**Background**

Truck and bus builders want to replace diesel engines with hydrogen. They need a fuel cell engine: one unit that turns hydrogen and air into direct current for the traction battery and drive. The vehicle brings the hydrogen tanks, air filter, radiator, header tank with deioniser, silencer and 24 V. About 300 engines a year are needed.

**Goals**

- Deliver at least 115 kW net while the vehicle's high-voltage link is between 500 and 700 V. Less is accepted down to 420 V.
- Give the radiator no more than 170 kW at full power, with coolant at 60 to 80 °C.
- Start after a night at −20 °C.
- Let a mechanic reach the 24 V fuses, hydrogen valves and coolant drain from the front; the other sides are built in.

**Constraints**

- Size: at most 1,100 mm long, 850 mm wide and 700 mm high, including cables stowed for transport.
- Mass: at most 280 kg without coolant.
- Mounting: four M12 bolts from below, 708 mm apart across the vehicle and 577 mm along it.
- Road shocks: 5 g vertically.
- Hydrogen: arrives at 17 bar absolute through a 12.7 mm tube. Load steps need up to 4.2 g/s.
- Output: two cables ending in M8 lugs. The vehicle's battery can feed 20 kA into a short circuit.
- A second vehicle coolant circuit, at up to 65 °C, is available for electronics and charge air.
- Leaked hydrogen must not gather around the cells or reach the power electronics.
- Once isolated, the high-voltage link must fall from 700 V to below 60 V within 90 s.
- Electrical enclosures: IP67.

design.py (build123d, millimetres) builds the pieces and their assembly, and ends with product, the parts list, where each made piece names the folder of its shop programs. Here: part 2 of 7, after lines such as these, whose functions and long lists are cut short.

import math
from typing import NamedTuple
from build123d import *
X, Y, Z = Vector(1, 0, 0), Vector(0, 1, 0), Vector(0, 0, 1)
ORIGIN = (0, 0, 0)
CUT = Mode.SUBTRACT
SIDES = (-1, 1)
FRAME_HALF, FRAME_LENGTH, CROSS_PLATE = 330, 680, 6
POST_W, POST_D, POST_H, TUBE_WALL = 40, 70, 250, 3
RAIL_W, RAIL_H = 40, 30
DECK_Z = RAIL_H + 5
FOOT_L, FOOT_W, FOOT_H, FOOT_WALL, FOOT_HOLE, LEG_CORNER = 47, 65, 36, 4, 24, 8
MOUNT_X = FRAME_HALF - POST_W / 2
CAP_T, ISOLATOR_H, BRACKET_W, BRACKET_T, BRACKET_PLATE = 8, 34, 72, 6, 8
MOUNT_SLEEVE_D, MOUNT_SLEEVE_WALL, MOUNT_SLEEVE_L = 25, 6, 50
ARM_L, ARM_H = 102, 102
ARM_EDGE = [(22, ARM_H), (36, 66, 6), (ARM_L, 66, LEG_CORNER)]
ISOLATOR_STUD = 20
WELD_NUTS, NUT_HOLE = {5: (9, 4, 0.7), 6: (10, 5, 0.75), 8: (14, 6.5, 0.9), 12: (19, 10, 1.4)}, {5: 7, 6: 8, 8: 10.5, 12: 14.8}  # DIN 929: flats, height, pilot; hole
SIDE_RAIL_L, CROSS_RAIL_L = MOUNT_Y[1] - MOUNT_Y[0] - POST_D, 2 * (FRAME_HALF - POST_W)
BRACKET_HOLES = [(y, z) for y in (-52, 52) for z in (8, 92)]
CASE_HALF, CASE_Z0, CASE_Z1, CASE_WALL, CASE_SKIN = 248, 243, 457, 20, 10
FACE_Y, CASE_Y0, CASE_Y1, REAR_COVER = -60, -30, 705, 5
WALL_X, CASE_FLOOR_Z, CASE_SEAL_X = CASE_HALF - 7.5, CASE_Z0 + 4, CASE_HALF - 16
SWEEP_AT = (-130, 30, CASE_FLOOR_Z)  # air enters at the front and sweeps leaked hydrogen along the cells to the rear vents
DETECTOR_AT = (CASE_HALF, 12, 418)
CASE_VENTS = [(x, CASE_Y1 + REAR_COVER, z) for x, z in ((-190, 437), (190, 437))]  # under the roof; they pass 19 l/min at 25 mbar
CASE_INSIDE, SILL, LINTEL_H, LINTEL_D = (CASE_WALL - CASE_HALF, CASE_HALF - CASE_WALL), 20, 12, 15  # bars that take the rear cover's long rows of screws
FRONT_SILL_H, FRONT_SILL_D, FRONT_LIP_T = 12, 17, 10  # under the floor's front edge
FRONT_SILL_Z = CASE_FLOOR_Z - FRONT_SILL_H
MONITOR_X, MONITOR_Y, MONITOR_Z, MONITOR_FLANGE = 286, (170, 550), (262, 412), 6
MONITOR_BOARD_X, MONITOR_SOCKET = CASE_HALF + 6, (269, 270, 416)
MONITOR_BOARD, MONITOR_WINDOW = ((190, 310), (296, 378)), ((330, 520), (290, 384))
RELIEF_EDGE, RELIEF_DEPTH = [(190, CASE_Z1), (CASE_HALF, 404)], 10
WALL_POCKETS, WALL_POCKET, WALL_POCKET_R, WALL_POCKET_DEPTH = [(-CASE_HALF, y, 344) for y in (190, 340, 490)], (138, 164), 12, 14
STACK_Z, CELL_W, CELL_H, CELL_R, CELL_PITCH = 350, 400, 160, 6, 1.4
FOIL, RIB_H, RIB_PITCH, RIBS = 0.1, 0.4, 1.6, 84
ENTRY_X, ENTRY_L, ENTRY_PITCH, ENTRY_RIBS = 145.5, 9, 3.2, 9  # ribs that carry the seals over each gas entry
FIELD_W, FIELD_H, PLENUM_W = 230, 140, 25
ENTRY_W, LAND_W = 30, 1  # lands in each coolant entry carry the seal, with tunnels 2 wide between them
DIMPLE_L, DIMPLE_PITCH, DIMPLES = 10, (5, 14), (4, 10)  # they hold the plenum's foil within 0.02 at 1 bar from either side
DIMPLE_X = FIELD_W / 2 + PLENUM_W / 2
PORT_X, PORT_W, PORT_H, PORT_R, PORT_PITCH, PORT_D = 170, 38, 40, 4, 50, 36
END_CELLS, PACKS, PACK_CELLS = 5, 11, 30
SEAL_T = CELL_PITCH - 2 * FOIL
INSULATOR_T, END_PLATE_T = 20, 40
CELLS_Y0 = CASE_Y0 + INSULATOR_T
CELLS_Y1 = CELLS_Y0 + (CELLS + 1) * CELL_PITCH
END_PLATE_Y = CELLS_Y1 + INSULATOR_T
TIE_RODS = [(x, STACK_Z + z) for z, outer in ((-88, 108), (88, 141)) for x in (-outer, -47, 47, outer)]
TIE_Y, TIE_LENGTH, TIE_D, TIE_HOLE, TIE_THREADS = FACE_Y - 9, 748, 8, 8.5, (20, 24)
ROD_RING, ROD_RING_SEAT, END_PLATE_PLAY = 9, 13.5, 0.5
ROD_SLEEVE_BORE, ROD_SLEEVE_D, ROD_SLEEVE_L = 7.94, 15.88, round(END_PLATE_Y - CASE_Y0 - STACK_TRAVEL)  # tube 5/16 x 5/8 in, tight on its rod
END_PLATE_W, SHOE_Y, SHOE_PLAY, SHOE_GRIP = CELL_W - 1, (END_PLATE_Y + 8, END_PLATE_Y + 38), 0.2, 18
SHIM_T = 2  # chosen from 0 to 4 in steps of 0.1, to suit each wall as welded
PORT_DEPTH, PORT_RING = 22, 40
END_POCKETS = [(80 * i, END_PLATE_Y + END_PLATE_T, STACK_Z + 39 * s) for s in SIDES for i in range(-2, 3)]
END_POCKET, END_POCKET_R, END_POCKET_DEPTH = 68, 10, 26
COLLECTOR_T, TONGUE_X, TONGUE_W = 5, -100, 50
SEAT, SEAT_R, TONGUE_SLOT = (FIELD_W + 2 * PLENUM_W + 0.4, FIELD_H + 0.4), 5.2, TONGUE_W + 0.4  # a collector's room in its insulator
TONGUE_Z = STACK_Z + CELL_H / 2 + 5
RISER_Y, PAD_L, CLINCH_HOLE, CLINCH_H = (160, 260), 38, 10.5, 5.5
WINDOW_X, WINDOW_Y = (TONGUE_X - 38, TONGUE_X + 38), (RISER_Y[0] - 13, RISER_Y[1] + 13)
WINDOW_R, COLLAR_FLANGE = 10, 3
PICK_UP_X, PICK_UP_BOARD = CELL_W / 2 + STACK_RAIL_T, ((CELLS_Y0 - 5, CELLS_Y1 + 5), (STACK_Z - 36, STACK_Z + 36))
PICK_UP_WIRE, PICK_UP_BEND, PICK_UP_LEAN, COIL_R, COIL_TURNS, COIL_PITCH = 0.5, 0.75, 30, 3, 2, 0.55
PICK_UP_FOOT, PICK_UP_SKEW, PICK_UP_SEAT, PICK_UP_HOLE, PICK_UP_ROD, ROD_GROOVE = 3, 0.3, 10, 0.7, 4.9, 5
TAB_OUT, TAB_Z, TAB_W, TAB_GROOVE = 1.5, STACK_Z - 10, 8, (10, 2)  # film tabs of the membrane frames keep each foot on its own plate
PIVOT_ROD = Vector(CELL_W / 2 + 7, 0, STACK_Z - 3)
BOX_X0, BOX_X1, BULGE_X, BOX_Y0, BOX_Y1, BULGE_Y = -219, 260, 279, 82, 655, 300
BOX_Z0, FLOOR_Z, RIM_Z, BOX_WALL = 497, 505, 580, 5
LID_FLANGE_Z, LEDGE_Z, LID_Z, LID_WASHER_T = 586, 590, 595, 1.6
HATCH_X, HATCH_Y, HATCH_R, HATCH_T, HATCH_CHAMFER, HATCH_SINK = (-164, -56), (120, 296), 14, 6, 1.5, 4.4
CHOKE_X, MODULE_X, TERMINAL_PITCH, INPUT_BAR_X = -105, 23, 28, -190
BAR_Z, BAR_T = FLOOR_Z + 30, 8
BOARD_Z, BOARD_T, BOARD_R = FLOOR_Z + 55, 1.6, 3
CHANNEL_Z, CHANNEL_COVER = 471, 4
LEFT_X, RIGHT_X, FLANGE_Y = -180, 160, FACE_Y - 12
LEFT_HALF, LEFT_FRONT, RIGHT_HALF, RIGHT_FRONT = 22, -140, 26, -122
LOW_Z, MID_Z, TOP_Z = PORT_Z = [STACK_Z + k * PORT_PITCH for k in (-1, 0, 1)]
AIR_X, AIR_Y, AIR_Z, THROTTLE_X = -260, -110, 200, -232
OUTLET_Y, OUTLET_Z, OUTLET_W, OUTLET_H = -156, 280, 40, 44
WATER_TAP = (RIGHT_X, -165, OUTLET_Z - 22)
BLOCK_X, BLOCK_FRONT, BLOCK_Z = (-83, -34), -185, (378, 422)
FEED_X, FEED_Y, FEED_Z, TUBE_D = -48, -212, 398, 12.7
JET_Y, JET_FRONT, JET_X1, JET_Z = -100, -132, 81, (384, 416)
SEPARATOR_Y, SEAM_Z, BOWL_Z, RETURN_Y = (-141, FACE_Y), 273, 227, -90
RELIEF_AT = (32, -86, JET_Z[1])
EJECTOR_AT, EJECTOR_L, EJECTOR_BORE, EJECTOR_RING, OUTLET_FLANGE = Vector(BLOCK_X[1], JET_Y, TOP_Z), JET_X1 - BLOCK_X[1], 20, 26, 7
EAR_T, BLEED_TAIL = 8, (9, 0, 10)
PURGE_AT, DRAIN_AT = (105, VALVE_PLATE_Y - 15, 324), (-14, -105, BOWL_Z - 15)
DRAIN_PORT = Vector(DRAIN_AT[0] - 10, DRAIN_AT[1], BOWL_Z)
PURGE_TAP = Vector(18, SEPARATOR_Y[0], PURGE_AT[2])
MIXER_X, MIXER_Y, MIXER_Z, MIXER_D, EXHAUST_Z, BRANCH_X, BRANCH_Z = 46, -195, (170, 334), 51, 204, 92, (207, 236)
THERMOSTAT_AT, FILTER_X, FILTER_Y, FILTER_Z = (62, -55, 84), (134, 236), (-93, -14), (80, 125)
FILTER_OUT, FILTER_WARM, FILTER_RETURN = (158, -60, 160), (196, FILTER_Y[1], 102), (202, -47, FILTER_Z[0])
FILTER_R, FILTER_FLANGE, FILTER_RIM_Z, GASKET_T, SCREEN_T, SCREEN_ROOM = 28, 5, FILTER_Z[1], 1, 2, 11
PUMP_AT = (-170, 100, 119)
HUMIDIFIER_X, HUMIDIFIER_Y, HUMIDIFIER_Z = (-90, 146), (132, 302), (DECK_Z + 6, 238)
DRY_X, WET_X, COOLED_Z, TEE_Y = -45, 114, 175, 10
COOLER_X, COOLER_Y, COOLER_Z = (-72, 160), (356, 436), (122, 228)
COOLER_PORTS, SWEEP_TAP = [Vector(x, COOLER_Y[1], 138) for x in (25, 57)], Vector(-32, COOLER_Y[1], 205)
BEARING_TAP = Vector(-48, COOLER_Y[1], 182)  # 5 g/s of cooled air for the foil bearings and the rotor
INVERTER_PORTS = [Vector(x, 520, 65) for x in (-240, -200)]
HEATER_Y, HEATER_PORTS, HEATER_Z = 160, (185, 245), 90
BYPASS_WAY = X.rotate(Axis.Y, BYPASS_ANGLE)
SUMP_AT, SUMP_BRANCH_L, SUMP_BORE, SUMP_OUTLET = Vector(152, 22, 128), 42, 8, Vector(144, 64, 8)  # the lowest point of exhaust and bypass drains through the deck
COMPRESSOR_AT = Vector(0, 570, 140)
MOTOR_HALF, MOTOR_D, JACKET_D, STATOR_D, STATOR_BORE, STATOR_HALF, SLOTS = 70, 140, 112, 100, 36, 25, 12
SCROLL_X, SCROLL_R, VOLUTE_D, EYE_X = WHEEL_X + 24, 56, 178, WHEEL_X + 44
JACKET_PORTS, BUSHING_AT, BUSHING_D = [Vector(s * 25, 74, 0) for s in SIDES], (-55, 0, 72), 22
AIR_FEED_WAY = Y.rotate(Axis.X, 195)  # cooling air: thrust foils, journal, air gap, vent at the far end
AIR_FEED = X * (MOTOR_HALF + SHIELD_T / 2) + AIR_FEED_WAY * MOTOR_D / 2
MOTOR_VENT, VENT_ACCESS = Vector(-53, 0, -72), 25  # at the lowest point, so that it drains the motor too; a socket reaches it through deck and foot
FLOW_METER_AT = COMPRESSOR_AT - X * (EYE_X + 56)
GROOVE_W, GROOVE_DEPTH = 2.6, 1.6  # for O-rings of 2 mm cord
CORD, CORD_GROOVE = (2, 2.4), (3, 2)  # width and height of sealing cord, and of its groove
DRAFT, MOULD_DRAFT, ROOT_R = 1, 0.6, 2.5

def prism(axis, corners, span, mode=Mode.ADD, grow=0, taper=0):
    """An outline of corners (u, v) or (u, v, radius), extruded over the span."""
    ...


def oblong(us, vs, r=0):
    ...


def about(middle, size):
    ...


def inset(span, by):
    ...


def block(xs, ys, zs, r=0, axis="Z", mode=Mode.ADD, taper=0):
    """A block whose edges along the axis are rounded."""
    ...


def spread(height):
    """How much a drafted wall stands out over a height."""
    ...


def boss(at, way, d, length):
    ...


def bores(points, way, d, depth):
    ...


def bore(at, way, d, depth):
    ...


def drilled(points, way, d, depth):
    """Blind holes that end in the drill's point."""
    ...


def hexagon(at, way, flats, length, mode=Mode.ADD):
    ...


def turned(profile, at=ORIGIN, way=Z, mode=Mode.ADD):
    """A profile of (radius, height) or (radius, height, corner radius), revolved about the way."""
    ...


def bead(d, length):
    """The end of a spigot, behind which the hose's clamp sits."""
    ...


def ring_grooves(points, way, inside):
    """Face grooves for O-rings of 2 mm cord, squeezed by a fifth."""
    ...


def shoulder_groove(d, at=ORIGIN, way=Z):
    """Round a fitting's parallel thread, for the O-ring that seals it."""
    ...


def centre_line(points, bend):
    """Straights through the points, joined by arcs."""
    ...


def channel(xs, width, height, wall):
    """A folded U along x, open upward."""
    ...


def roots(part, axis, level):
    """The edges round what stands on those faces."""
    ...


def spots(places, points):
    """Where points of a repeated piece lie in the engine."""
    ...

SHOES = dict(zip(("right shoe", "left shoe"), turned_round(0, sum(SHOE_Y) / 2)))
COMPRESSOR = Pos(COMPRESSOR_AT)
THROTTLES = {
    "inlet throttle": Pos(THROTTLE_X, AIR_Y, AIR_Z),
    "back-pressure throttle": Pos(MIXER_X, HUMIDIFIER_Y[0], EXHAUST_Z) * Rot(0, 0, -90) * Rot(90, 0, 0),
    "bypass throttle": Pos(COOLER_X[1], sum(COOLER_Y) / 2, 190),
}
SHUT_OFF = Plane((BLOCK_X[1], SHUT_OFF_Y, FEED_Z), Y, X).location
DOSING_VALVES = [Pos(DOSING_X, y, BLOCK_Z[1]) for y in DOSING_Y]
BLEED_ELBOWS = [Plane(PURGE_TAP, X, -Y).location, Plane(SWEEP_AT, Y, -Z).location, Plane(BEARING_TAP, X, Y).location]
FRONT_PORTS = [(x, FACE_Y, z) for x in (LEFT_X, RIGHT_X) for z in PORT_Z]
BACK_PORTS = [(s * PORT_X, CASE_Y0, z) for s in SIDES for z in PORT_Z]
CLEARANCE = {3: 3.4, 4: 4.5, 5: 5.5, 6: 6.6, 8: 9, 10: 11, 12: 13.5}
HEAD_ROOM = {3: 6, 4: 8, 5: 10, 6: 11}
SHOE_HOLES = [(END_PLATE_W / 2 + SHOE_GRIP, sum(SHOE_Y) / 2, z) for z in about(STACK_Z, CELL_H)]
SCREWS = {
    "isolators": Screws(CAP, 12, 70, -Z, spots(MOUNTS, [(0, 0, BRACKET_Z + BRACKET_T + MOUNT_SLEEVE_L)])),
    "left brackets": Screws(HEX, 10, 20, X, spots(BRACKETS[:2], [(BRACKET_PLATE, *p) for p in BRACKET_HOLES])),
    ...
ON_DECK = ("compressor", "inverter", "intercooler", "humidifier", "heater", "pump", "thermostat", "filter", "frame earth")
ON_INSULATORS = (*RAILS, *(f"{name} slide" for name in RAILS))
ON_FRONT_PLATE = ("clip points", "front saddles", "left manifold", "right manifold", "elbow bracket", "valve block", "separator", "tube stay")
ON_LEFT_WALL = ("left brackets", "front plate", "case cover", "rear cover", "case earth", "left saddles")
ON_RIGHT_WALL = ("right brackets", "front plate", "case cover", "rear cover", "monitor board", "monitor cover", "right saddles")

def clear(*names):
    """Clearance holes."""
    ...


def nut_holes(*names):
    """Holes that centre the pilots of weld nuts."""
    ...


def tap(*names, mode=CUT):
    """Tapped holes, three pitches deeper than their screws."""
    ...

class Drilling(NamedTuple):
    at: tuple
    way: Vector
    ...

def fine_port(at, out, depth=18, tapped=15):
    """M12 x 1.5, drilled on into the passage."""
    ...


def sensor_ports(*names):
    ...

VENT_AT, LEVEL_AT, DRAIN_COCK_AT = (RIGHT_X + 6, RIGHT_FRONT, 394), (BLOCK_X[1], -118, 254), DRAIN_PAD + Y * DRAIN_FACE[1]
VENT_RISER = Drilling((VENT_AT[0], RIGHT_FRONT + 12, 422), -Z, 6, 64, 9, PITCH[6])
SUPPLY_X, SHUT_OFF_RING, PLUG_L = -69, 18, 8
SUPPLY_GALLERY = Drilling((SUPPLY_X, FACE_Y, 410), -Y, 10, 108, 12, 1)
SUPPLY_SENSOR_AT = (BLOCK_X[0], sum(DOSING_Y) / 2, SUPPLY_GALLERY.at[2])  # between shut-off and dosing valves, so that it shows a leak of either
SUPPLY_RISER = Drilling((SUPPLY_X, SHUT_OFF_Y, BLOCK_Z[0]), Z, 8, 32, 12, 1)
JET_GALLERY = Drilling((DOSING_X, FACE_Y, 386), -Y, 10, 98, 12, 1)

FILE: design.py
DRILLINGS = {
    "Left manifold": sensor_ports("air in", "coolant out", "hydrogen out"),
    "Right manifold": [*sensor_ports("coolant in", "air out"), VENT_RISER],
    "Valve block": [  # feed, shut-off seat, riser, supply gallery, dosing seats, jet gallery, nozzle
        Drilling((FEED_X, BLOCK_FRONT, FEED_Z), Y, 14, 15, 10.5, 1.5), Drilling(SHUT_OFF.position, -X, 6, BLOCK_X[1] - SUPPLY_X), SUPPLY_RISER, SUPPLY_GALLERY,
        *[Drilling(place.position, -Z, 4, 36) for place in DOSING_VALVES], JET_GALLERY, Drilling(EJECTOR_AT, (-X).rotate(Axis.Y, -28), 6, 29),
        fine_port(SUPPLY_SENSOR_AT, -X, 16, 12)],
    "Ejector": [Drilling(EJECTOR_AT + (19, 0, JET_Z[0] - TOP_Z), Z, 16, 16), fine_port(RELIEF_AT, Z, 24), *sensor_ports("hydrogen warmth", "hydrogen in")],
    "Separator": [Drilling(PURGE_TAP, Y, 8, 32, 9, 1)],
    "Separator bowl": [fine_port(LEVEL_AT, -X, 24, 10.5), Drilling(DRAIN_PORT, Z, 7, 24)],
    "Filter bowl": [fine_port(DRAIN_COCK_AT, -Y, 30, 25)],
    "Monitor cover": [fine_port(MONITOR_SOCKET, Z)],
    "Outlet tank": [Drilling(at, -Y, 8, 14, 12, 1) for at in (SWEEP_TAP, BEARING_TAP)],
}


def drill_out(name):
    for at, way, d, depth, tapped, pitch in DRILLINGS[name]:
        lead = d / 2 * (max(map(abs, way)) < 1)
        drilled([Vector(at) - way * lead], way, round(d - pitch + 0.001, 1), depth + lead)
        if tapped:
            bore(at, way, d, tapped)


# Turned spigots, pressed into their seats with retaining compound: the plain end of the shank seals, and a knurl under the shoulder holds

class SpigotSize(NamedTuple):
    length: float
    seat: float
    shank: float
    bore: float


class Spigot(NamedTuple):
    host: str
    d: int
    at: tuple
    way: Vector
    depth: float  # of the passage behind it


SPIGOT_SIZES = {d: SpigotSize(*sizes) for d, *sizes in (
    (45, 24, 43, 7, 38), (38, 22, 36, 7, 31), (32, 24, 30, 6, 26), (25, 20, 23, 6, 19), (20, 24, 18, 8, 14), (16, 24, 14, 10, 10), (14, 16, 12, 6, 4), (8, 16, 7, 6, 4))}
KNURL_L = 2.5  # knurls are drawn plain
REAMED_UP_TO = 25  # larger seats are bored, with a step down to the passage
SPIGOTS = [
    Spigot("Left manifold", 45, (LEFT_X - LEFT_HALF, AIR_Y, TOP_Z), -X, LEFT_HALF),
    Spigot("Left manifold", 38, (LEFT_X + LEFT_HALF, -112, MID_Z), X, LEFT_HALF),
    Spigot("Left manifold", 25, (LEFT_X + LEFT_HALF, RETURN_Y, LOW_Z), X, 16),
    Spigot("Right manifold", 25, (RIGHT_X - RIGHT_HALF, JET_Y, TOP_Z), -X, 21),
    Spigot("Right manifold", 38, (RIGHT_X, RIGHT_FRONT, MID_Z), -Y, 20),
    Spigot("Right manifold", 8, VENT_AT, -Y, 12),
    Spigot("Inlet elbow", 45, (AIR_X, AIR_Y, AIR_Z + 28), Z, 44),
    Spigot("Outlet elbow", 38, (RIGHT_X - OUTLET_W / 2, OUTLET_Y, OUTLET_Z), -X, 20),
    Spigot("Outlet elbow", 14, WATER_TAP, -Z, 12),
    Spigot("Ejector outlet", 25, (JET_X1 + OUTLET_FLANGE, JET_Y, TOP_Z), X, OUTLET_FLANGE + 1),
    Spigot("Separator", 25, (BLOCK_X[1], RETURN_Y, LOW_Z), -X, 28),
    Spigot("Filter bowl", 32, FILTER_RETURN, -Z, 12),
    Spigot("Filter bowl", 20, FILTER_WARM, Y, 18),
    Spigot("Filter head", 38, FILTER_OUT, -Y, 14),
    *[Spigot("Motor housing", 16, COMPRESSOR_AT + p, Y, 21) for p in JACKET_PORTS],
    Spigot("Inlet tank", 38, (SCROLL_X, COOLER_Y[1], COMPRESSOR_AT.Z + SCROLL_R), Y, 14),
    Spigot("Outlet tank", 38, (DRY_X, COOLER_Y[0], COOLED_Z), -Y, 14),
    *[Spigot("Port plate", 16, port, Y, 14) for port in COOLER_PORTS],
    Spigot("Rear cap", 38, (DRY_X, HUMIDIFIER_Y[1], COOLED_Z), Y, 14),
    Spigot("Front cap", 38, (DRY_X, HUMIDIFIER_Y[0], AIR_Z), -Y, 14),
    Spigot("Front cap", 38, (WET_X, HUMIDIFIER_Y[0], EXHAUST_Z), -Y, 25),
]
SPIGOT_NAMES = [f"Spigot {s.d}-{sum(other.d == s.d for other in SPIGOTS[:i + 1])}" for i, s in enumerate(SPIGOTS)]


def spigot_of(host, d, which=0):
    return [name for name, s in zip(SPIGOT_NAMES, SPIGOTS) if s[:2] == (host, d)][which]


def spigot_seats(host, origin=ORIGIN):
    for _, d, at, way, depth in (s for s in SPIGOTS if s.host == host):
        size, at = SPIGOT_SIZES[d], Vector(at) - origin
        if d > REAMED_UP_TO:
            bore(at, -way, size.seat, size.shank + 0.5)
            bore(at, -way, size.bore, depth)
        else:
            drilled([at], -way, size.seat, depth)


def spigot_profile(d):
    length, seat, shank, _ = SPIGOT_SIZES[d]
    r = seat / 2 + (0.04 if d > REAMED_UP_TO else 0.03 if d > 16 else 0.02)
    return [(r - 0.3, -shank), (r, 0.8 - shank), (r, 0), (d / 2, 0), *bead(d, length)]


def hollow(outside, d):
    """An outside profile, closed round a plain bore."""
    return [*outside, (d / 2, outside[-1][1]), (d / 2, outside[0][1])]


def make_spigot(d):
    return make_turned(hollow(spigot_profile(d), SPIGOT_SIZES[d].bore))


def make_turned(profile, way=Z):
    with BuildPart() as piece:
        turned(profile, way=way)
    return piece.part


# Sealing cords in milled grooves

class Seal(NamedTuple):
    axis: str
    face: float
    out: int  # the way in which the groove opens
    line: list
    grow: float = 0


BOX_OUTLINE = [(BOX_X0, BOX_Y0, 12), (BOX_X1, BOX_Y0, 12), (BOX_X1, BULGE_Y - 18, 12), (BULGE_X, BULGE_Y + 4, 12), (BULGE_X, BOX_Y1, 12), (BOX_X0, BOX_Y1, 12)]
WINDOW, MONITOR_OUTLINE = oblong(WINDOW_X, WINDOW_Y, WINDOW_R), oblong(MONITOR_Y, MONITOR_Z, 14)
CASE_SEAL_LINE = oblong((-CASE_SEAL_X, CASE_SEAL_X), (CASE_FLOOR_Z + 3, CASE_Z1 - 5), 8)
REAR_SEAL_LINE = oblong((-CASE_SEAL_X, CASE_SEAL_X), (CASE_Z0 + CASE_SKIN + SILL - 5, CASE_Z1 - 5), 8)
FILTER_OUTLINE = oblong(FILTER_X, FILTER_Y, FILTER_R)
SEALS = {
    "front": Seal("Y", CASE_Y0, 1, CASE_SEAL_LINE), "rear": Seal("Y", CASE_Y1, -1, REAR_SEAL_LINE), "monitor": Seal("X", CASE_HALF, -1, MONITOR_OUTLINE, 0.5),
    "neck": Seal("Z", CASE_Z1, -1, WINDOW, 8), "lid": Seal("Z", RIM_Z, 1, BOX_OUTLINE, -1), "hatch": Seal("Z", LID_Z, 1, oblong(inset(HATCH_X, 16), inset(HATCH_Y, 17), 13)),
    "collar": Seal("Z", CASE_Z1 + COLLAR_FLANGE, -1, WINDOW, 1.5), "filter": Seal("Z", FILTER_RIM_Z, -1, FILTER_OUTLINE, -11),
}


def cord(name, section, mode):
    axis, face, out, line, grow = SEALS[name]
    floor = face - out * CORD_GROOVE[1]
    with BuildPart(mode=Mode.PRIVATE) as ring:
        prism(axis, line, (floor, floor + out * section[1]), grow=grow + section[0] / 2)
        prism(axis, line, (floor, floor + out * section[1]), CUT, grow=grow - section[0] / 2)
    add(ring.part, mode=mode)


def seal_groove(name):
    cord(name, CORD_GROOVE, CUT)


def make_seal(name):
    with BuildPart() as seal:
        cord(name, CORD, Mode.ADD)
    return seal.part


# Hoses

class Hose(NamedTuple):
    inside: float
    outside: float
    bend: float
    colour: str
    ends: tuple  # the copies whose spigots it sits on
    worms: tuple  # the side of each clamp's screw
    points: list


def run_from(at, way, reach):
    """A hose's end on a spigot, and its first corner."""
    return [Vector(at) + way * 2, Vector(at) + way * reach]


def run_to(at, way, reach):
    return run_from(at, way, reach)[::-1]


def straight(a, b):
    way = (Vector(b) - Vector(a)).normalized()
    return [Vector(a) + way * 2, Vector(b) - way * 2]


BLUE, BLACK, RED = "#1230b4", "#17191b", "#c62a1c"
THROTTLE_L, THROTTLE_BORE = 40, 33
INLET_END, BACK_PRESSURE_END, BYPASS_END = spots(THROTTLES.values(), [(THROTTLE_L, 0, 0)])
LOW_OUTLET, HIGH_OUTLET = spots([COMPRESSOR], [(s * SCROLL_X, -80, SCROLL_R) for s in SIDES])
TEE_AT = Vector(MIXER_X, TEE_Y, EXHAUST_Z)
PUMP_IN, PUMP_OUT, PUMP_FILL = (0, -48, 0), (60, 2, -35), (-16, -35, 0)
THERMOSTAT_IN, THERMOSTAT_COLD, THERMOSTAT_HOT = (0, 35, 0), (44, 35, 0), (-32, 0, 0)
PURGE_TAIL, SWEEP_TAIL, BEARING_TAIL = spots(BLEED_ELBOWS, [BLEED_TAIL])
CONVERTER_PORTS, TAIL_HEX = [Vector(x, BOX_Y1, CHANNEL_Z + 15) for x in (CHOKE_X, MODULE_X)], 6
JACKET_IN, JACKET_OUT = spots([COMPRESSOR], JACKET_PORTS)
OVER_MOTOR_Z, BEHIND_CASE_Y = 228, 736
AUX_RETURN = Vector(COOLER_PORTS[1].X, 700, OVER_MOTOR_Z)
HOSES = {
    "Air inlet hose": Hose(45, 54, 29, BLUE, (spigot_of("Left manifold", 45), spigot_of("Inlet elbow", 45)), (Z, X), [
        *run_from((LEFT_X - LEFT_HALF, AIR_Y, TOP_Z), -X, LEFT_X - LEFT_HALF - AIR_X), (AIR_X, AIR_Y, AIR_Z + 30)]),
    "Humid air hose": Hose(38, 48, 26, BLUE, ("Throttle body-1", spigot_of("Front cap", 38)), (-Z, Z), [
        *run_from(INLET_END, X, 56), (-136, -10, AIR_Z), *run_to((DRY_X, HUMIDIFIER_Y[0], AIR_Z), -Y, 65)]),
    "Air outlet hose": Hose(38, 48, 29, BLUE, (spigot_of("Outlet elbow", 38), spigot_of("Front cap", 38, 1)), (-Y, Z), [
        *run_from((RIGHT_X - OUTLET_W / 2, OUTLET_Y, OUTLET_Z), -X, 70), (WET_X - 8, -100, EXHAUST_Z), *run_to((WET_X, HUMIDIFIER_Y[0], EXHAUST_Z), -Y, 160)]),
    "Exhaust hose": Hose(38, 48, 0, BLUE, ("Exhaust tee-1", "Throttle body-2"), (Z, -Z), straight(TEE_AT + Y * 28, BACK_PRESSURE_END)),
    "Bypass hose": Hose(38, 48, 26, BLACK, ("Exhaust tee-1", "Throttle body-3"), (-Y, -Z), [
        *run_from(TEE_AT + BYPASS_WAY * 30, BYPASS_WAY, 48), SUMP_AT, (190, 48, 156), (254, 110, 182), *run_to(BYPASS_END, X, 54)]),
    "Crossover hose": Hose(38, 48, 26, RED, ("Low-stage volute-1", "High-stage volute-1"), (-X, Z), [
        *run_from(LOW_OUTLET, -Y, 52), (-SCROLL_X, 438, 78), (EYE_X + 56, 438, 78), *run_to(COMPRESSOR_AT + X * EYE_X, X, 56)]),
    "Charge air hose": Hose(38, 48, 0, RED, ("High-stage volute-1", spigot_of("Inlet tank", 38)), (X, X),
                            straight(HIGH_OUTLET, (SCROLL_X, COOLER_Y[1], HIGH_OUTLET.Z))),
    "Cooled air hose": Hose(38, 48, 0, BLUE, (spigot_of("Outlet tank", 38), spigot_of("Rear cap", 38)), (Z, Z),
                            straight((DRY_X, COOLER_Y[0], COOLED_Z), (DRY_X, HUMIDIFIER_Y[1], COOLED_Z))),
    "Coolant outlet hose": Hose(38, 48, 27, BLACK, (spigot_of("Left manifold", 38), "Coolant pump-1"), (Z, -X), [
        *run_from((LEFT_X + LEFT_HALF, -112, MID_Z), X, 52), (-106, -155, 312), (-106, -155, 196), (-106, -62, 114), *run_to(Vector(PUMP_AT) + PUMP_IN, -Y, 38)]),
    "Pump hose": Hose(38, 48, 40, BLACK, ("Coolant pump-1", "Thermostat valve-1"), (Z, -X), [
        Vector(PUMP_AT) + PUMP_OUT + X * 2, *run_to(Vector(THERMOSTAT_AT) + THERMOSTAT_IN, Y, 120)]),
    "Radiator hose": Hose(32, 40, 21, BLACK, ("Thermostat valve-1", "Radiator joiner-1"), (Z, X), [
        *run_from(Vector(THERMOSTAT_AT) + THERMOSTAT_HOT, -X, 46), (-14, -108, 135), (-14, -146, 135)]),
    "Heater feed hose": Hose(20, 28, 24, BLACK, ("Thermostat valve-1", "Coolant heater-1"), (X, Z), [
        *run_from(Vector(THERMOSTAT_AT) + THERMOSTAT_COLD, Y, 60), *run_to((HEATER_PORTS[0], HEATER_Y, HEATER_Z), -Y, 55)]),
    "Heater return hose": Hose(20, 28, 24, BLACK, (spigot_of("Filter bowl", 20), "Coolant heater-1"), (X, Z), [
        *run_from(FILTER_WARM, Y, 45), *run_to((HEATER_PORTS[1], HEATER_Y, HEATER_Z), -Y, 70)]),
    "Hydrogen feed hose": Hose(25, 33, 0, RED, (spigot_of("Ejector outlet", 25), spigot_of("Right manifold", 25)), (Z, Z),
                               straight((JET_X1 + OUTLET_FLANGE, JET_Y, TOP_Z), (RIGHT_X - RIGHT_HALF, JET_Y, TOP_Z))),
    "Hydrogen return hose": Hose(25, 33, 0, RED, (spigot_of("Left manifold", 25), spigot_of("Separator", 25)), (-Y, -Y),
                                 straight((LEFT_X + LEFT_HALF, RETURN_Y, LOW_Z), (BLOCK_X[1], RETURN_Y, LOW_Z))),
    "Relief hose": Hose(14, 20, 42, BLACK, ("Relief valve-1", "Hose joiner-1"), (X, X), [
        *run_from(Vector(RELIEF_AT) + Z * 18, Z, 66), *run_to((MIXER_X, MIXER_Y, MIXER_Z[1]), Z, 154)]),
    "Water hose": Hose(14, 20, 13, BLACK, (spigot_of("Outlet elbow", 14), "Hose joiner-2"), (-X, Z), [
        *run_from(WATER_TAP, -Z, 33), *run_to((BRANCH_X, MIXER_Y, BRANCH_Z[1]), X, 38)]),
    "Purge feed hose": Hose(6, 12, 0, BLACK, ("Bleed elbow-1", "Bleed valve-1"), (Z, Z), straight(PURGE_TAIL, Vector(PURGE_AT) - X * 17)),
    "Purge hose": Hose(6, 12, 10, BLACK, ("Bleed valve-1", "Check valve-1"), (Z, -Z), [
        *run_from((PURGE_AT[0] + 10, JET_FRONT, PURGE_AT[2]), Y, 45), (115, -87, 260), (143, -110, 238), (143, -130, BRANCH_Z[0]),
        *run_to((BRANCH_X + 20, MIXER_Y, BRANCH_Z[0]), X, 31)]),
    "Sweep air hose": Hose(6, 12, 18, BLACK, ("Bleed tail-1", "Bleed elbow-2"), (X, X), [
        *run_from(SWEEP_TAP + Y * TAIL_HEX, Y, 40), (-80, 482, 234), *run_to(SWEEP_TAIL, Y, 360)]),
    "Bearing air hose": Hose(6, 12, 18, BLACK, ("Bleed elbow-3", "Air tail-1"), (Y, -Z), [
        *run_from(BEARING_TAIL, X, 120), *run_to(COMPRESSOR_AT + AIR_FEED + AIR_FEED_WAY * TAIL_HEX, AIR_FEED_WAY, 42)]),
    "Intake hose": Hose(50, 60, 0, BLACK, ("Low-stage volute-1", "Air flow meter-1"), (Z, Z), straight(COMPRESSOR_AT - X * EYE_X, FLOW_METER_AT)),
    # The vehicle's low-temperature circuit runs through converter, inverter, compressor and intercooler in turn
    "Converter hose": Hose(16, 24, 30, BLACK, ("Hose tail-1", "Compressor inverter-1"), (Z, Z), [
        *run_from(CONVERTER_PORTS[0] + Y * TAIL_HEX, Y, BEHIND_CASE_Y - BOX_Y1 - TAIL_HEX), (-240, BEHIND_CASE_Y, 330), (-240, BEHIND_CASE_Y, 105), *run_to(INVERTER_PORTS[0], Y, 50)]),
    "Inverter hose": Hose(16, 24, 30, BLACK, ("Compressor inverter-1", spigot_of("Motor housing", 16)), (Z, Z), [
        *run_from(INVERTER_PORTS[1], Y, 190), *run_to(JACKET_IN, Y, 66)]),
    "Jacket hose": Hose(16, 24, 24, BLACK, (spigot_of("Motor housing", 16, 1), spigot_of("Port plate", 16)), (-Z, -Z), [
        *run_from(JACKET_OUT, Y, 52), (JACKET_OUT.X, 696, OVER_MOTOR_Z), (JACKET_OUT.X, 485, OVER_MOTOR_Z), *run_to(COOLER_PORTS[0], Y, 49)]),
    "Intercooler hose": Hose(16, 24, 24, BLACK, (spigot_of("Port plate", 16, 1), "Return joiner-1"), (-Z, -Z), [
        *run_from(COOLER_PORTS[1], Y, 49), (AUX_RETURN.X, 485, OVER_MOTOR_Z), AUX_RETURN]),
}
INLET_HOSE = [*run_from((RIGHT_X, RIGHT_FRONT, MID_Z), -Y, 62), (228, -152, 308), (222, -122, 162), *run_to(FILTER_OUT, -Y, 62)]
SUMP_JOINER = SUMP_AT - (8, 1, SUMP_BRANCH_L)  # under the bottom of the bend
SUMP_HOSE = [*run_from(SUMP_JOINER, -Z, 30), *run_to(SUMP_OUTLET, Z, 38)]
DEIONISER_AT = Vector(261, -122, 166)
DEIONISER_HOSE = [*run_from(DEIONISER_AT, X, 49), DEIONISER_AT + (47, 32, -28)]
INLET_LINE, OUTLET_LINE, SLEEVE_D = centre_line(INLET_HOSE, 27), centre_line(HOSES["Coolant outlet hose"].points, 27), 53
RADIATOR_AT = Vector(HOSES["Radiator hose"].points[-1])


class Clamp(NamedTuple):
    d: float
    hose: str
    on: str
    at: Vector
    way: Vector
    worm: Vector

    @property
    def place(self):
        return Plane(self.at, self.worm - self.way * self.worm.dot(self.way), self.way).location


def end_clamp(d, hose, on, end, towards, worm):
    way = (Vector(towards) - Vector(end)).normalized()
    return Clamp(d, hose, on, Vector(end) + way * (9 if d > 33 else 6), way, worm)


CLAMPS = [
    *[end_clamp(h.outside, name, h.ends[k], h.points[-k], h.points[1 - 3 * k], h.worms[k]) for name, h in HOSES.items() for k in (0, 1)],
    end_clamp(48, "Coolant inlet hose", spigot_of("Right manifold", 38), *INLET_HOSE[:2], X),
    end_clamp(48, "Coolant inlet hose", spigot_of("Filter head", 38), *INLET_HOSE[:-3:-1], Z),
    end_clamp(28, "Coolant inlet hose", "Deioniser joiner-1", DEIONISER_AT - X * 2, DEIONISER_AT - X * 9, -Z),
    end_clamp(28, "Deioniser hose", "Deioniser joiner-1", *DEIONISER_HOSE[:2], -Z),
    end_clamp(14, "Bypass hose", "Sump joiner-1", SUMP_JOINER, SUMP_JOINER + Z, -X), end_clamp(14, "Sump hose", "Sump joiner-1", *SUMP_HOSE[:2], -X),
    Clamp(22, "Exhaust mixer", "Hose joiner-1", Vector(MIXER_X, MIXER_Y, MIXER_Z[1] - 9), Z, X),
    Clamp(22, "Exhaust mixer", "Hose joiner-2", Vector(BRANCH_X - 7, MIXER_Y, BRANCH_Z[1]), X, Z - Y),
    Clamp(22, "Exhaust mixer", "Check valve-1", Vector(BRANCH_X - 7, MIXER_Y, BRANCH_Z[0]), X, -Y),
    Clamp(MIXER_D, "Exhaust mixer", None, Vector(MIXER_X, MIXER_Y, MIXER_Z[0] + 15.5), Z, 2 * X + Y),  # for the vehicle's tailpipe
    Clamp(48, "Exhaust mixer", "Exhaust tee-1", TEE_AT - Y * 39, Y, -X),
    Clamp(12, "Exhaust mixer", "Bleed valve-2", Vector(DRAIN_AT) + X * 25, X, -Z),
]


# Frame: welded steel, powder coated

def make_cross_plate():
    half = [(FRAME_HALF, 0, 3), (FRAME_HALF, POST_H), (FRAME_HALF - 8, POST_H), (FRAME_HALF - 8, 76, 34), (258, 76, 10), (197, RAIL_H, 10)]
    with BuildPart() as plate:
        prism("Y", half + [(-c[0], *c[1:]) for c in half[::-1]], (0, CROSS_PLATE))
    return plate.part


def make_box_tube(w, h, length):
    with BuildPart() as tube:
        with BuildSketch():
            RectangleRounded(w, h, 2 * TUBE_WALL)
            RectangleRounded(w - 2 * TUBE_WALL, h - 2 * TUBE_WALL, TUBE_WALL, mode=CUT)
        extrude(amount=length)
    return tube.part


def make_post():
    return make_box_tube(POST_W, POST_D, POST_H)


def make_side_rail():
    return make_box_tube(POST_W, POST_W, SIDE_RAIL_L)


def make_cross_rail():
    return make_box_tube(RAIL_H, RAIL_W, CROSS_RAIL_L)


def make_deck():  # carries the air and coolant units
    with BuildPart() as deck:
        prism("Z", [(-286, 14, 6), (18, 14, 6), (18, -34, 6), (186, -34, 6), (186, 14, 6), (286, 14, 6), (286, 666, 6), (-286, 666, 6)], (RAIL_H, DECK_Z))
        for xs, ys in (((-50, 100), (150, 285)), ((-265, -80), (548, 598)), ((80, 265), (430, 598)), ((-140, 55), (415, 470))):
            block(xs, ys, (RAIL_H, DECK_Z), 15, mode=CUT)
        bore(SUMP_OUTLET, Z, 18, DECK_Z)
        bore(COMPRESSOR_AT + MOTOR_VENT, -Z, VENT_ACCESS, MOTOR_D / 2)
        nut_holes(*ON_DECK)
        tap("deck saddles")
    return deck.part

def make_foot():
    with BuildPart() as foot:
        channel((0, FOOT_L), FOOT_W, FOOT_H, FOOT_WALL)
        fillet(foot.edges().group_by(Axis.Z)[-1].group_by(Axis.X)[-1], LEG_CORNER)
        bore((FOOT_HOLE, 0, 0), Z, NUT_HOLE[12], FOOT_WALL)  # M12 chassis bolt
    return foot.part


def make_post_cap():
    with BuildPart() as cap:
        prism("Z", [(s * x, s * y, r) for s in SIDES for x, y, r in ((22, -42, 6), (44, 0, 24), (22, 42, 6))], (0, CAP_T))
        bore(ORIGIN, Z, NUT_HOLE[12], CAP_T)
    return cap.part


def make_isolator():
    with BuildPart() as isolator:
        turned([(0, -ISOLATOR_STUD), (6, -ISOLATOR_STUD), (6, 0), (31, 0), (31, 4), (27, 13, 12), (32, 24), (36, 24, 2), (36, ISOLATOR_H, 2), (6, ISOLATOR_H), (6, 16), (0, 16)])
    return isolator.part


def make_mount_arm():
    with BuildPart() as arm:
        channel((BRACKET_PLATE, ARM_L), BRACKET_W, ARM_H, BRACKET_T)
        prism("Y", [*ARM_EDGE, (ARM_L, 0), (ARM_L + 1, 0), (ARM_L + 1, ARM_H)], about(0, BRACKET_W), CUT)
        bore((MOUNT_X - CASE_HALF, 0, 0), Z, CLEARANCE[12], BRACKET_T)
    return arm.part


def make_mount_sleeve():
    """Gives the isolator's screw a long grip, so that it keeps its preload under vibration."""
    return make_ring(MOUNT_SLEEVE_D - 2 * MOUNT_SLEEVE_WALL, MOUNT_SLEEVE_D, MOUNT_SLEEVE_L)


def make_mount_plate():
    with BuildPart() as plate:
        block((0, BRACKET_PLATE), (-65, 65), (-8, 108), 8, "X")
        bores([(0, *p) for p in BRACKET_HOLES], X, CLEARANCE[10], BRACKET_PLATE)
    return plate.part


# Stack case. Floor, walls and sills are welded from outside; the weldment's two ends and its top are then milled in one set-up,
# from the floor's two shoe tracks, so that each cord lies on one plane and the shoes have their height

FRONT_OUTLINE = oblong((-CASE_HALF, CASE_HALF), (FRONT_SILL_Z, CASE_Z1), 4)


def make_front_plate():
    """The stack's wet end plate, which closes the case and carries the manifolds."""
    with BuildPart() as plate:
        prism("Y", FRONT_OUTLINE, (FACE_Y, CASE_Y0))
        block((-CASE_HALF, CASE_HALF), (FACE_Y, CASE_Y0 - FRONT_LIP_T), (FRONT_SILL_Z, CASE_Z0), mode=CUT)  # leaves a lip for the sill's screws
        prism("Y", [*RELIEF_EDGE, (CASE_HALF, CASE_Z1)], (FACE_Y, FACE_Y + RELIEF_DEPTH), CUT)
        bores(FRONT_PORTS, Y, PORT_D, PORT_DEPTH)
        bores(BACK_PORTS, -Y, PORT_D, PORT_DEPTH)
        ring_grooves(FRONT_PORTS, Y, PORT_RING)
        ring_grooves(BACK_PORTS, -Y, PORT_RING)
        bores([(x, FACE_Y, z) for x, z in TIE_RODS], Y, TIE_HOLE, CASE_Y0 - FACE_Y)
        bores([(x, FACE_Y, z) for x, z in TIE_RODS], Y, ROD_RING_SEAT, GROOVE_DEPTH)
        seal_groove("front")
        clear("front plate")
        tap(*ON_FRONT_PLATE, "edge saddles", "front sill")
    return plate.part


def make_left_wall():
    with BuildPart() as wall:
        block((-CASE_HALF, CASE_WALL - CASE_HALF), (CASE_Y0, CASE_Y1), (CASE_Z0, CASE_Z1 - CASE_SKIN))
        for x, y, z in WALL_POCKETS:
            block((x, x + WALL_POCKET_DEPTH), about(y, WALL_POCKET[0]), about(z, WALL_POCKET[1]), WALL_POCKET_R, "X", CUT)
        tap(*ON_LEFT_WALL)
    return wall.part


def make_right_wall():
    with BuildPart() as wall:
        block((CASE_HALF - CASE_WALL, CASE_HALF), (CASE_Y0, CASE_Y1), (CASE_Z0, CASE_Z1 - CASE_SKIN))
        block((CASE_HALF - CASE_WALL, CASE_HALF), *MONITOR_WINDOW, 12, "X", CUT)  # way to the pick-up board's plug
        bore(DETECTOR_AT, -X, 12, CASE_WALL)
        tap(*ON_RIGHT_WALL)
    return wall.part


def make_case_floor():
    with BuildPart() as floor:
        block(CASE_INSIDE, (CASE_Y0, CASE_Y1), (CASE_FLOOR_Z, CASE_Z0 + CASE_SKIN))
        bore(SWEEP_AT, Z, 8, CASE_SKIN)
    return floor.part


def make_front_sill():  # welded under the floor, which it keeps straight and draws against the front seal
    with BuildPart() as sill:
        block(CASE_INSIDE, (CASE_Y0, CASE_Y0 + FRONT_SILL_D), (FRONT_SILL_Z, CASE_FLOOR_Z))
        clear("front sill")
    return sill.part


def make_case_sill():  # welded to floor and walls
    floor = CASE_Z0 + CASE_SKIN
    with BuildPart() as sill:
        block(CASE_INSIDE, (CASE_Y1 - SILL, CASE_Y1), (floor, floor + SILL))
        tap("sill")
    return sill.part


def make_case_lintel():  # welded on the case cover
    with BuildPart() as lintel:
        block(CASE_INSIDE, (CASE_Y1 - LINTEL_D, CASE_Y1), (CASE_Z1, CASE_Z1 + LINTEL_H))
        bores(SCREWS["lintel"].heads, -Y, 6, REAR_COVER + LINTEL_D)
    return lintel.part


def make_case_cover():
    underside = CASE_Z1 - CASE_SKIN
    with BuildPart() as cover:
        block((-CASE_HALF, CASE_HALF), (CASE_Y0, CASE_Y1), (underside, CASE_Z1))
        prism("Z", WINDOW, (underside, CASE_Z1), CUT)
        for s in SIDES:
            block(about(s * CASE_SEAL_X, CORD_GROOVE[0]), (CASE_Y0, CASE_Y1), (underside, underside + CORD_GROOVE[1]), mode=CUT)
        clear("case cover")
        tap("converter", "shelf")
    return cover.part


def make_cover_seal():
    floor = CASE_Z1 - CASE_SKIN + CORD_GROOVE[1]
    with BuildPart() as seal:
        block(about(0, CORD[0]), (CASE_Y0, CASE_Y1), (floor, floor - CORD[1]))
    return seal.part


def make_rear_cover():
    with BuildPart() as cover:
        block((-CASE_HALF, CASE_HALF), (CASE_Y1, CASE_Y1 + REAR_COVER), (CASE_Z0, CASE_Z1 + LINTEL_H), 4, "Y")
        bores(CASE_VENTS, -Y, 12, REAR_COVER)
        seal_groove("rear")
        clear("rear cover", "sill", "lintel")
    return cover.part


SOCKET_FACE = (20, 3)  # spot face under the socket's seal


def monitor_cover_outside(stock=0):
    flange, (_, y, z) = CASE_HALF + MONITOR_FLANGE, MONITOR_SOCKET
    seat = [(y + 20, MONITOR_Z[1], 8), (y + 13, z + 2.5, 8), (y - 13, z + 2.5, 8), (y - 20, MONITOR_Z[1], 8)]
    with BuildPart() as cover:
        prism("X", [*MONITOR_OUTLINE[:3], *seat, MONITOR_OUTLINE[3]], (flange, MONITOR_X), taper=DRAFT)
        fillet(cover.faces().sort_by(Axis.X)[-1].edges(), 6)
        prism("X", oblong(inset(MONITOR_Y, -6), inset(MONITOR_Z, -14), 14), (CASE_HALF - stock, flange), grow=spread(stock), taper=DRAFT)
        fillet(roots(cover, Axis.X, flange), ROOT_R)
    return cover.part


def monitor_cover_room(beyond=0):
    with BuildPart() as room:
        prism("X", MONITOR_OUTLINE, (MONITOR_X - 4, CASE_HALF - beyond), grow=-4.6, taper=-DRAFT)
        fillet(room.faces().sort_by(Axis.X)[-1].edges(), 3)
    return room.part


def make_monitor_cover():
    with BuildPart() as cover:
        add(monitor_cover_outside())
        add(monitor_cover_room(), mode=CUT)
        seal_groove("monitor")
        bore(MONITOR_SOCKET, Z, *SOCKET_FACE)
        drill_out("Monitor cover")
        clear("monitor cover")
    return cover.part


def make_panel_socket():
    with BuildPart() as socket:
        boss((0, 0, -8), Z, 12, 20)
        hexagon(ORIGIN, Z, 17, 4)
        shoulder_groove(12)
    return socket.part


def make_board(xs, ys, holes, d):
    with BuildPart() as board:
        block(xs, ys, (0, BOARD_T), BOARD_R)
        bores(holes, Z, d, BOARD_T)
    return board.part


def make_monitor_board():
    return make_board(*MONITOR_BOARD, [p[1:] for p in SCREWS["monitor board"].heads], CLEARANCE[4])


# Stack

def cell_ports(span):
    """Six ports. Left, from the top: air in, coolant out, hydrogen out. Right: hydrogen in, coolant in, air out."""
    with BuildSketch(Plane.XY.offset(span[0])) as ports:
        with GridLocations(2 * PORT_X, PORT_PITCH, 2, 3):
            RectangleRounded(PORT_W, PORT_H, PORT_R)
    extrude(ports.sketch, span[1] - span[0], mode=CUT)


def plenums(z, shrink=0, mode=Mode.ADD, dimpled=False):
    """Half-depth embosses that spread the coolant from its ports to the hollow ribs; the gas crosses over them.
    Lands and dimples stay down on the other half plate, and are welded to it."""
    x0, x1 = inset((FIELD_W / 2, FIELD_W / 2 + PLENUM_W), shrink)
    wide, narrow = FIELD_H / 2 - shrink, ENTRY_W / 2 - shrink
    half = [(x0, wide), (x1, wide), (x1, narrow), (PORT_X, narrow)]
    with BuildSketch(Plane.XY.offset(z)) as embosses:
        Polygon(*[(x, -y) for x, y in half], *half[::-1], align=None)
        with Locations((ENTRY_X, 0)), GridLocations(0, ENTRY_PITCH, 1, ENTRY_RIBS):
            Rectangle(ENTRY_L + 2 * shrink, LAND_W + 2 * shrink, mode=CUT)
        if dimpled:
            with Locations((DIMPLE_X, 0)), GridLocations(*DIMPLE_PITCH, *DIMPLES):
                Rectangle(LAND_W + 2 * shrink, DIMPLE_L + 2 * shrink, mode=CUT)
        mirror(about=Plane.YZ)
    return extrude(embosses.sketch, RIB_H / 2, dir=Z, mode=mode)


def seal_face(z, way, entries=True):
    """The moulded seal's room for a half plate. Its entries are open to one gas: air on the upper face (way 1), hydrogen on the lower."""
    field = FIELD_W / 2 + PLENUM_W + 1
    block((-field, field), about(0, FIELD_H + 1), (z, z - way * RIB_H), mode=CUT)
    plenums(min(z, z - way * RIB_H / 2), mode=CUT)
    if entries:
        for s in SIDES:
            block((s * field, s * PORT_X), about(s * way * PORT_PITCH, ENTRY_W), (z, z - way * RIB_H), mode=CUT)


def pressed_ribs(x, y, z, length, pitch, count, shrink):
    with BuildSketch(Plane.YZ.offset(x - length / 2 + shrink)) as sections:
        with Locations((y, z)), GridLocations(pitch, 0, count, 1):
            Trapezoid(RIB_PITCH / 2 + RIB_H - 0.8 * shrink, RIB_H, 45, align=(Align.CENTER, Align.MIN))
    return extrude(sections.sketch, length - 2 * shrink, mode=Mode.PRIVATE)


def entry_ribs(z, shrink=0):
    return [pressed_ribs(s * ENTRY_X, -s * PORT_PITCH, z, ENTRY_L, ENTRY_PITCH, ENTRY_RIBS, shrink) for s in SIDES]


def raised_dimples(z, shrink):
    """They stand on the plenums, between the sunk ones, and bear on the membrane's frame."""
    with BuildSketch(Plane.XY.offset(z + RIB_H / 2)) as dimples:
        with GridLocations(2 * DIMPLE_X + DIMPLE_PITCH[0], 0, 2, 1), GridLocations(*DIMPLE_PITCH, *DIMPLES):
            Rectangle(LAND_W - 2 * shrink, DIMPLE_L - 2 * shrink)
    return extrude(dimples.sketch, RIB_H / 2, mode=Mode.PRIVATE)


def flow_field(z, shrink, mode):
    """The pressed relief of a half plate, for its outer face or, shrunk by the foil, its inner one."""
    ribs = [pressed_ribs(0, 0, z, FIELD_W + 4, RIB_PITCH, RIBS, shrink), *entry_ribs(z, shrink)]
    add([plenums(z, shrink, Mode.PRIVATE, dimpled=True), raised_dimples(z, shrink), *ribs], mode=mode)


def film_tabs(*levels):
    with Locations(*[(CELL_W / 2 + TAB_OUT, STACK_Z - TAB_Z, z) for z in levels]):
        Box(TAB_OUT + 3, TAB_W, FOIL, align=(Align.MAX, Align.CENTER, Align.CENTER))


def make_half_plate():
    """Two of these, welded back to back, are one bipolar plate with the coolant between."""
    with BuildPart() as plate:
        block(about(0, CELL_W), about(0, CELL_H), (0, FOIL), CELL_R)
        flow_field(FOIL, 0, Mode.ADD)
        flow_field(0, FOIL, CUT)
        cell_ports((0, 1))
    return plate.part


def make_membrane_assembly():
    """Coated membrane between two diffusion layers, in a film frame with a seal on each face."""
    with BuildPart() as membrane:
        Box(CELL_W - 4, CELL_H - 4, SEAL_T)
        for way in SIDES:
            seal_face(way * SEAL_T / 2, way)
        cell_ports((-1, 1))
        film_tabs(0)
    return membrane.part


def make_end_pad():
    """Carbon paper in a blind seal, between the last plate and its collector. The seal fills the plate's gas entries
    and closes round all six ports, so that the paper and the collector stay dry."""
    with BuildPart() as pad:
        block(about(0, CELL_W - 4), about(0, CELL_H - 4), (0, SEAL_T / 2))
        seal_face(SEAL_T / 2, 1, entries=False)
        add([Pos(0, 0, SEAL_T / 2) * Rot(180, 0, 0) * ribs for ribs in entry_ribs(0)], mode=CUT)
        cell_ports((0, 1))
    return pad.part


CELL_GAPS = {1: (0.8, 1.05), 0: (1.15, 1.45), -1: (1.55, 1.8)}  # air, coolant and hydrogen, by the row of ports that they cross between


def entry_lands(row, span, mode):  # two for the nine ribs of a gas entry
    with Locations(*[(s * ENTRY_X, y, sum(span) / 2) for s in SIDES for y in about(s * row * PORT_PITCH, 11)]):
        Box(ENTRY_L, 3.6, span[1] - span[0], mode=mode)


def make_cell_pack():  # 30 membranes and 30 bipolar plates as one body, each fluid's channels as one flat gap of the same volume
    length, field = PACK_CELLS * CELL_PITCH, FIELD_W / 2 + PLENUM_W - 1
    gaps = []
    for row, span in CELL_GAPS.items():
        with BuildPart() as gap:
            block((-field, field), about(0, FIELD_H - 8), span)
            for s in SIDES:
                block((s * field, s * PORT_X), about(s * row * PORT_PITCH, ENTRY_W), span)
            if row:
                entry_lands(row, span, CUT)
        gaps += [Pos(0, 0, cell * CELL_PITCH) * gap.part for cell in range(PACK_CELLS - (row < 0))]
    with BuildPart() as pack:
        block(about(0, CELL_W - 4), about(0, CELL_H - 4), (0, length))
        block(about(0, FIELD_W), about(0, FIELD_H - 6), (length, length + RIB_H))
        plenums(length)
        entry_lands(-1, (length, length + RIB_H), Mode.ADD)
        film_tabs(*(cell * CELL_PITCH + SEAL_T / 2 for cell in range(PACK_CELLS)))
        seal_face(0, -1)
        with Locations(*[(0, 0, (cell + 1) * CELL_PITCH - FOIL) for cell in range(PACK_CELLS)]):
            Box(CELL_W, CELL_H, 2 * FOIL)
        cell_ports((0, length + 1))
        add(gaps, mode=CUT)
    return pack.part


def make_insulator(side):
    """The front one (-1) has the six ports; each has a pocket for its collector."""
    y = CELLS_Y0 if side < 0 else CELLS_Y1
    with BuildPart() as insulator:
        block(about(0, CELL_W), (y, y + side * INSULATOR_T), about(STACK_Z, CELL_H), CELL_R, "Y")
        block(about(0, SEAT[0]), (y, y + side * COLLECTOR_T), about(STACK_Z, SEAT[1]), SEAT_R, "Y", CUT)
        block(about(TONGUE_X, TONGUE_SLOT), (y, y + side * COLLECTOR_T), (STACK_Z, TONGUE_Z), mode=CUT)
        if side < 0:
            bores(BACK_PORTS, Y, PORT_D, INSULATOR_T)
        tap(*ON_INSULATORS)
    return insulator.part


def make_front_insulator():
    return make_insulator(-1)


def make_rear_insulator():
    return make_insulator(1)


def make_collector(side):
    """A copper plate whose tongue runs over the cells and rises into the converter."""
    y, riser = (CELLS_Y0, RISER_Y[0]) if side < 0 else (CELLS_Y1, RISER_Y[1])
    t, r, run = side * COLLECTOR_T, COLLECTOR_T, TONGUE_Z
    with BuildPart() as collector:
        block(about(0, FIELD_W + 2 * PLENUM_W), (y, y + t), about(STACK_Z, FIELD_H), 5, "Y")
        prism("X", [
            (y, STACK_Z), (y, run, r), (riser - t, run, 2 * r), (riser - t, BAR_Z - r, r), (riser - side * PAD_L, BAR_Z - r),
            (riser - side * PAD_L, BAR_Z), (riser, BAR_Z, 2 * r), (riser, run + r, r), (y + t, run + r, 2 * r), (y + t, STACK_Z),
        ], about(TONGUE_X, TONGUE_W))
        bores(SCREWS["stack terminals"].heads, -Z, CLINCH_HOLE, SCREWS["stack terminals"].length)
    return collector.part


def make_clinch_nut():
    return make_turned(hollow([(6.35, -CLINCH_H), (6.35, 0), (CLINCH_HOLE / 2 + 0.04, 0), (CLINCH_HOLE / 2 + 0.04, 2.2)], 8))


def make_negative_collector():
    return make_collector(-1)


def make_positive_collector():
    return make_collector(1)


def make_tongue_pad():
    with BuildPart() as pad:
        block(about(TONGUE_X, TONGUE_W + 16), (CELLS_Y0 + 6, CELLS_Y1 - 6), (STACK_Z + CELL_H / 2, TONGUE_Z), 3)
    return pad.part


def make_end_plate():
    back = END_PLATE_Y + END_PLATE_T
    with BuildPart() as plate:
        block(about(0, END_PLATE_W), (END_PLATE_Y, back), inset((CASE_Z0, CASE_Z1), CASE_SKIN + END_PLATE_PLAY), 10, "Y")
        for x, _, z in END_POCKETS:
            block(about(x, END_POCKET), (back - END_POCKET_DEPTH, back), about(z, END_POCKET), END_POCKET_R, "Y", CUT)
        bores([(x, END_PLATE_Y, z) for x, z in TIE_RODS], Y, TIE_HOLE, END_PLATE_T)
        tap(*SHOES)
    return plate.part


def make_stack_shoe():
    """Carries the end plate on the case's floor, wall and cover, and slides along them."""
    with BuildPart() as shoe:
        block((END_PLATE_W / 2 + SHIM_T, CASE_INSIDE[1] - SHOE_PLAY), SHOE_Y, (CASE_Z0 + CASE_SKIN, CASE_Z1 - CASE_SKIN - SHOE_PLAY), 3, "X")
        bores(SHOE_HOLES, X, HEAD_ROOM[6], SHOE_GRIP)
        clear("right shoe")
    return shoe.part


def make_shoe_shim():
    with BuildPart() as shim:
        block((END_PLATE_W / 2, END_PLATE_W / 2 + SHIM_T), SHOE_Y, about(STACK_Z, CELL_H + 14), 3, "X")
        clear("right shoe")
    return shim.part


def make_tie_rod():
    with BuildPart() as rod:
        boss(ORIGIN, Z, TIE_D, TIE_LENGTH)
        chamfer(rod.edges().filter_by(GeomType.CIRCLE), 0.5)
    return rod.part


def make_ring(inside, outside, length):
    with BuildPart() as ring:
        turned(oblong((inside / 2, outside / 2), (0, length)))
    return ring.part


def make_rod_sleeve():
    """Insulates a tie rod and holds the cells against sagging."""
    return make_ring(ROD_SLEEVE_BORE, ROD_SLEEVE_D, ROD_SLEEVE_L)


def make_rod_nut():
    with BuildPart() as nut:
        turned([(4, 0), (8, 0), (8, 1.5), (6.5, 1.5), (6.5, 14, 1), (0, 14), (0, 10), (4, 10)])
        hexagon((0, 0, 14), -Z, 6, 3, CUT)
    return nut.part


LEG_WAY, LEG_SIDE = Z.rotate(Axis.Y, PICK_UP_LEAN), -X.rotate(Axis.Y, PICK_UP_LEAN)
COIL_AT = PIVOT_ROD + (COIL_R - (PICK_UP_WIRE + PICK_UP_ROD) / 2, PICK_UP_SKEW, 0)
LEG_ROOT, TAIL_ROOT = (COIL_AT + LEG_SIDE * COIL_R - Y * turns * COIL_PITCH for turns in (0, COIL_TURNS))
PICK_UP_LEG = (LEG_ROOT.X - (CELL_W + PICK_UP_WIRE) / 2) / LEG_WAY.X
PICK_UP_TAIL = (PICK_UP_X - PICK_UP_WIRE / 2 - TAIL_ROOT.X) / LEG_WAY.X
LEG_TIP, TAIL_KNEE = LEG_ROOT - LEG_WAY * PICK_UP_LEG, TAIL_ROOT + LEG_WAY * PICK_UP_TAIL
FOOT_END, TAIL_HEEL = Vector(LEG_TIP.X, -PICK_UP_SKEW, LEG_TIP.Z - PICK_UP_FOOT), TAIL_KNEE + Z * PICK_UP_SEAT
TAIL_END = Vector(PICK_UP_X + BOARD_T + 1, TAIL_HEEL.Y, TAIL_HEEL.Z)
PRELOAD_ROD = TAIL_ROOT + LEG_WAY * 7 + LEG_SIDE * (PICK_UP_WIRE + PICK_UP_ROD) / 2
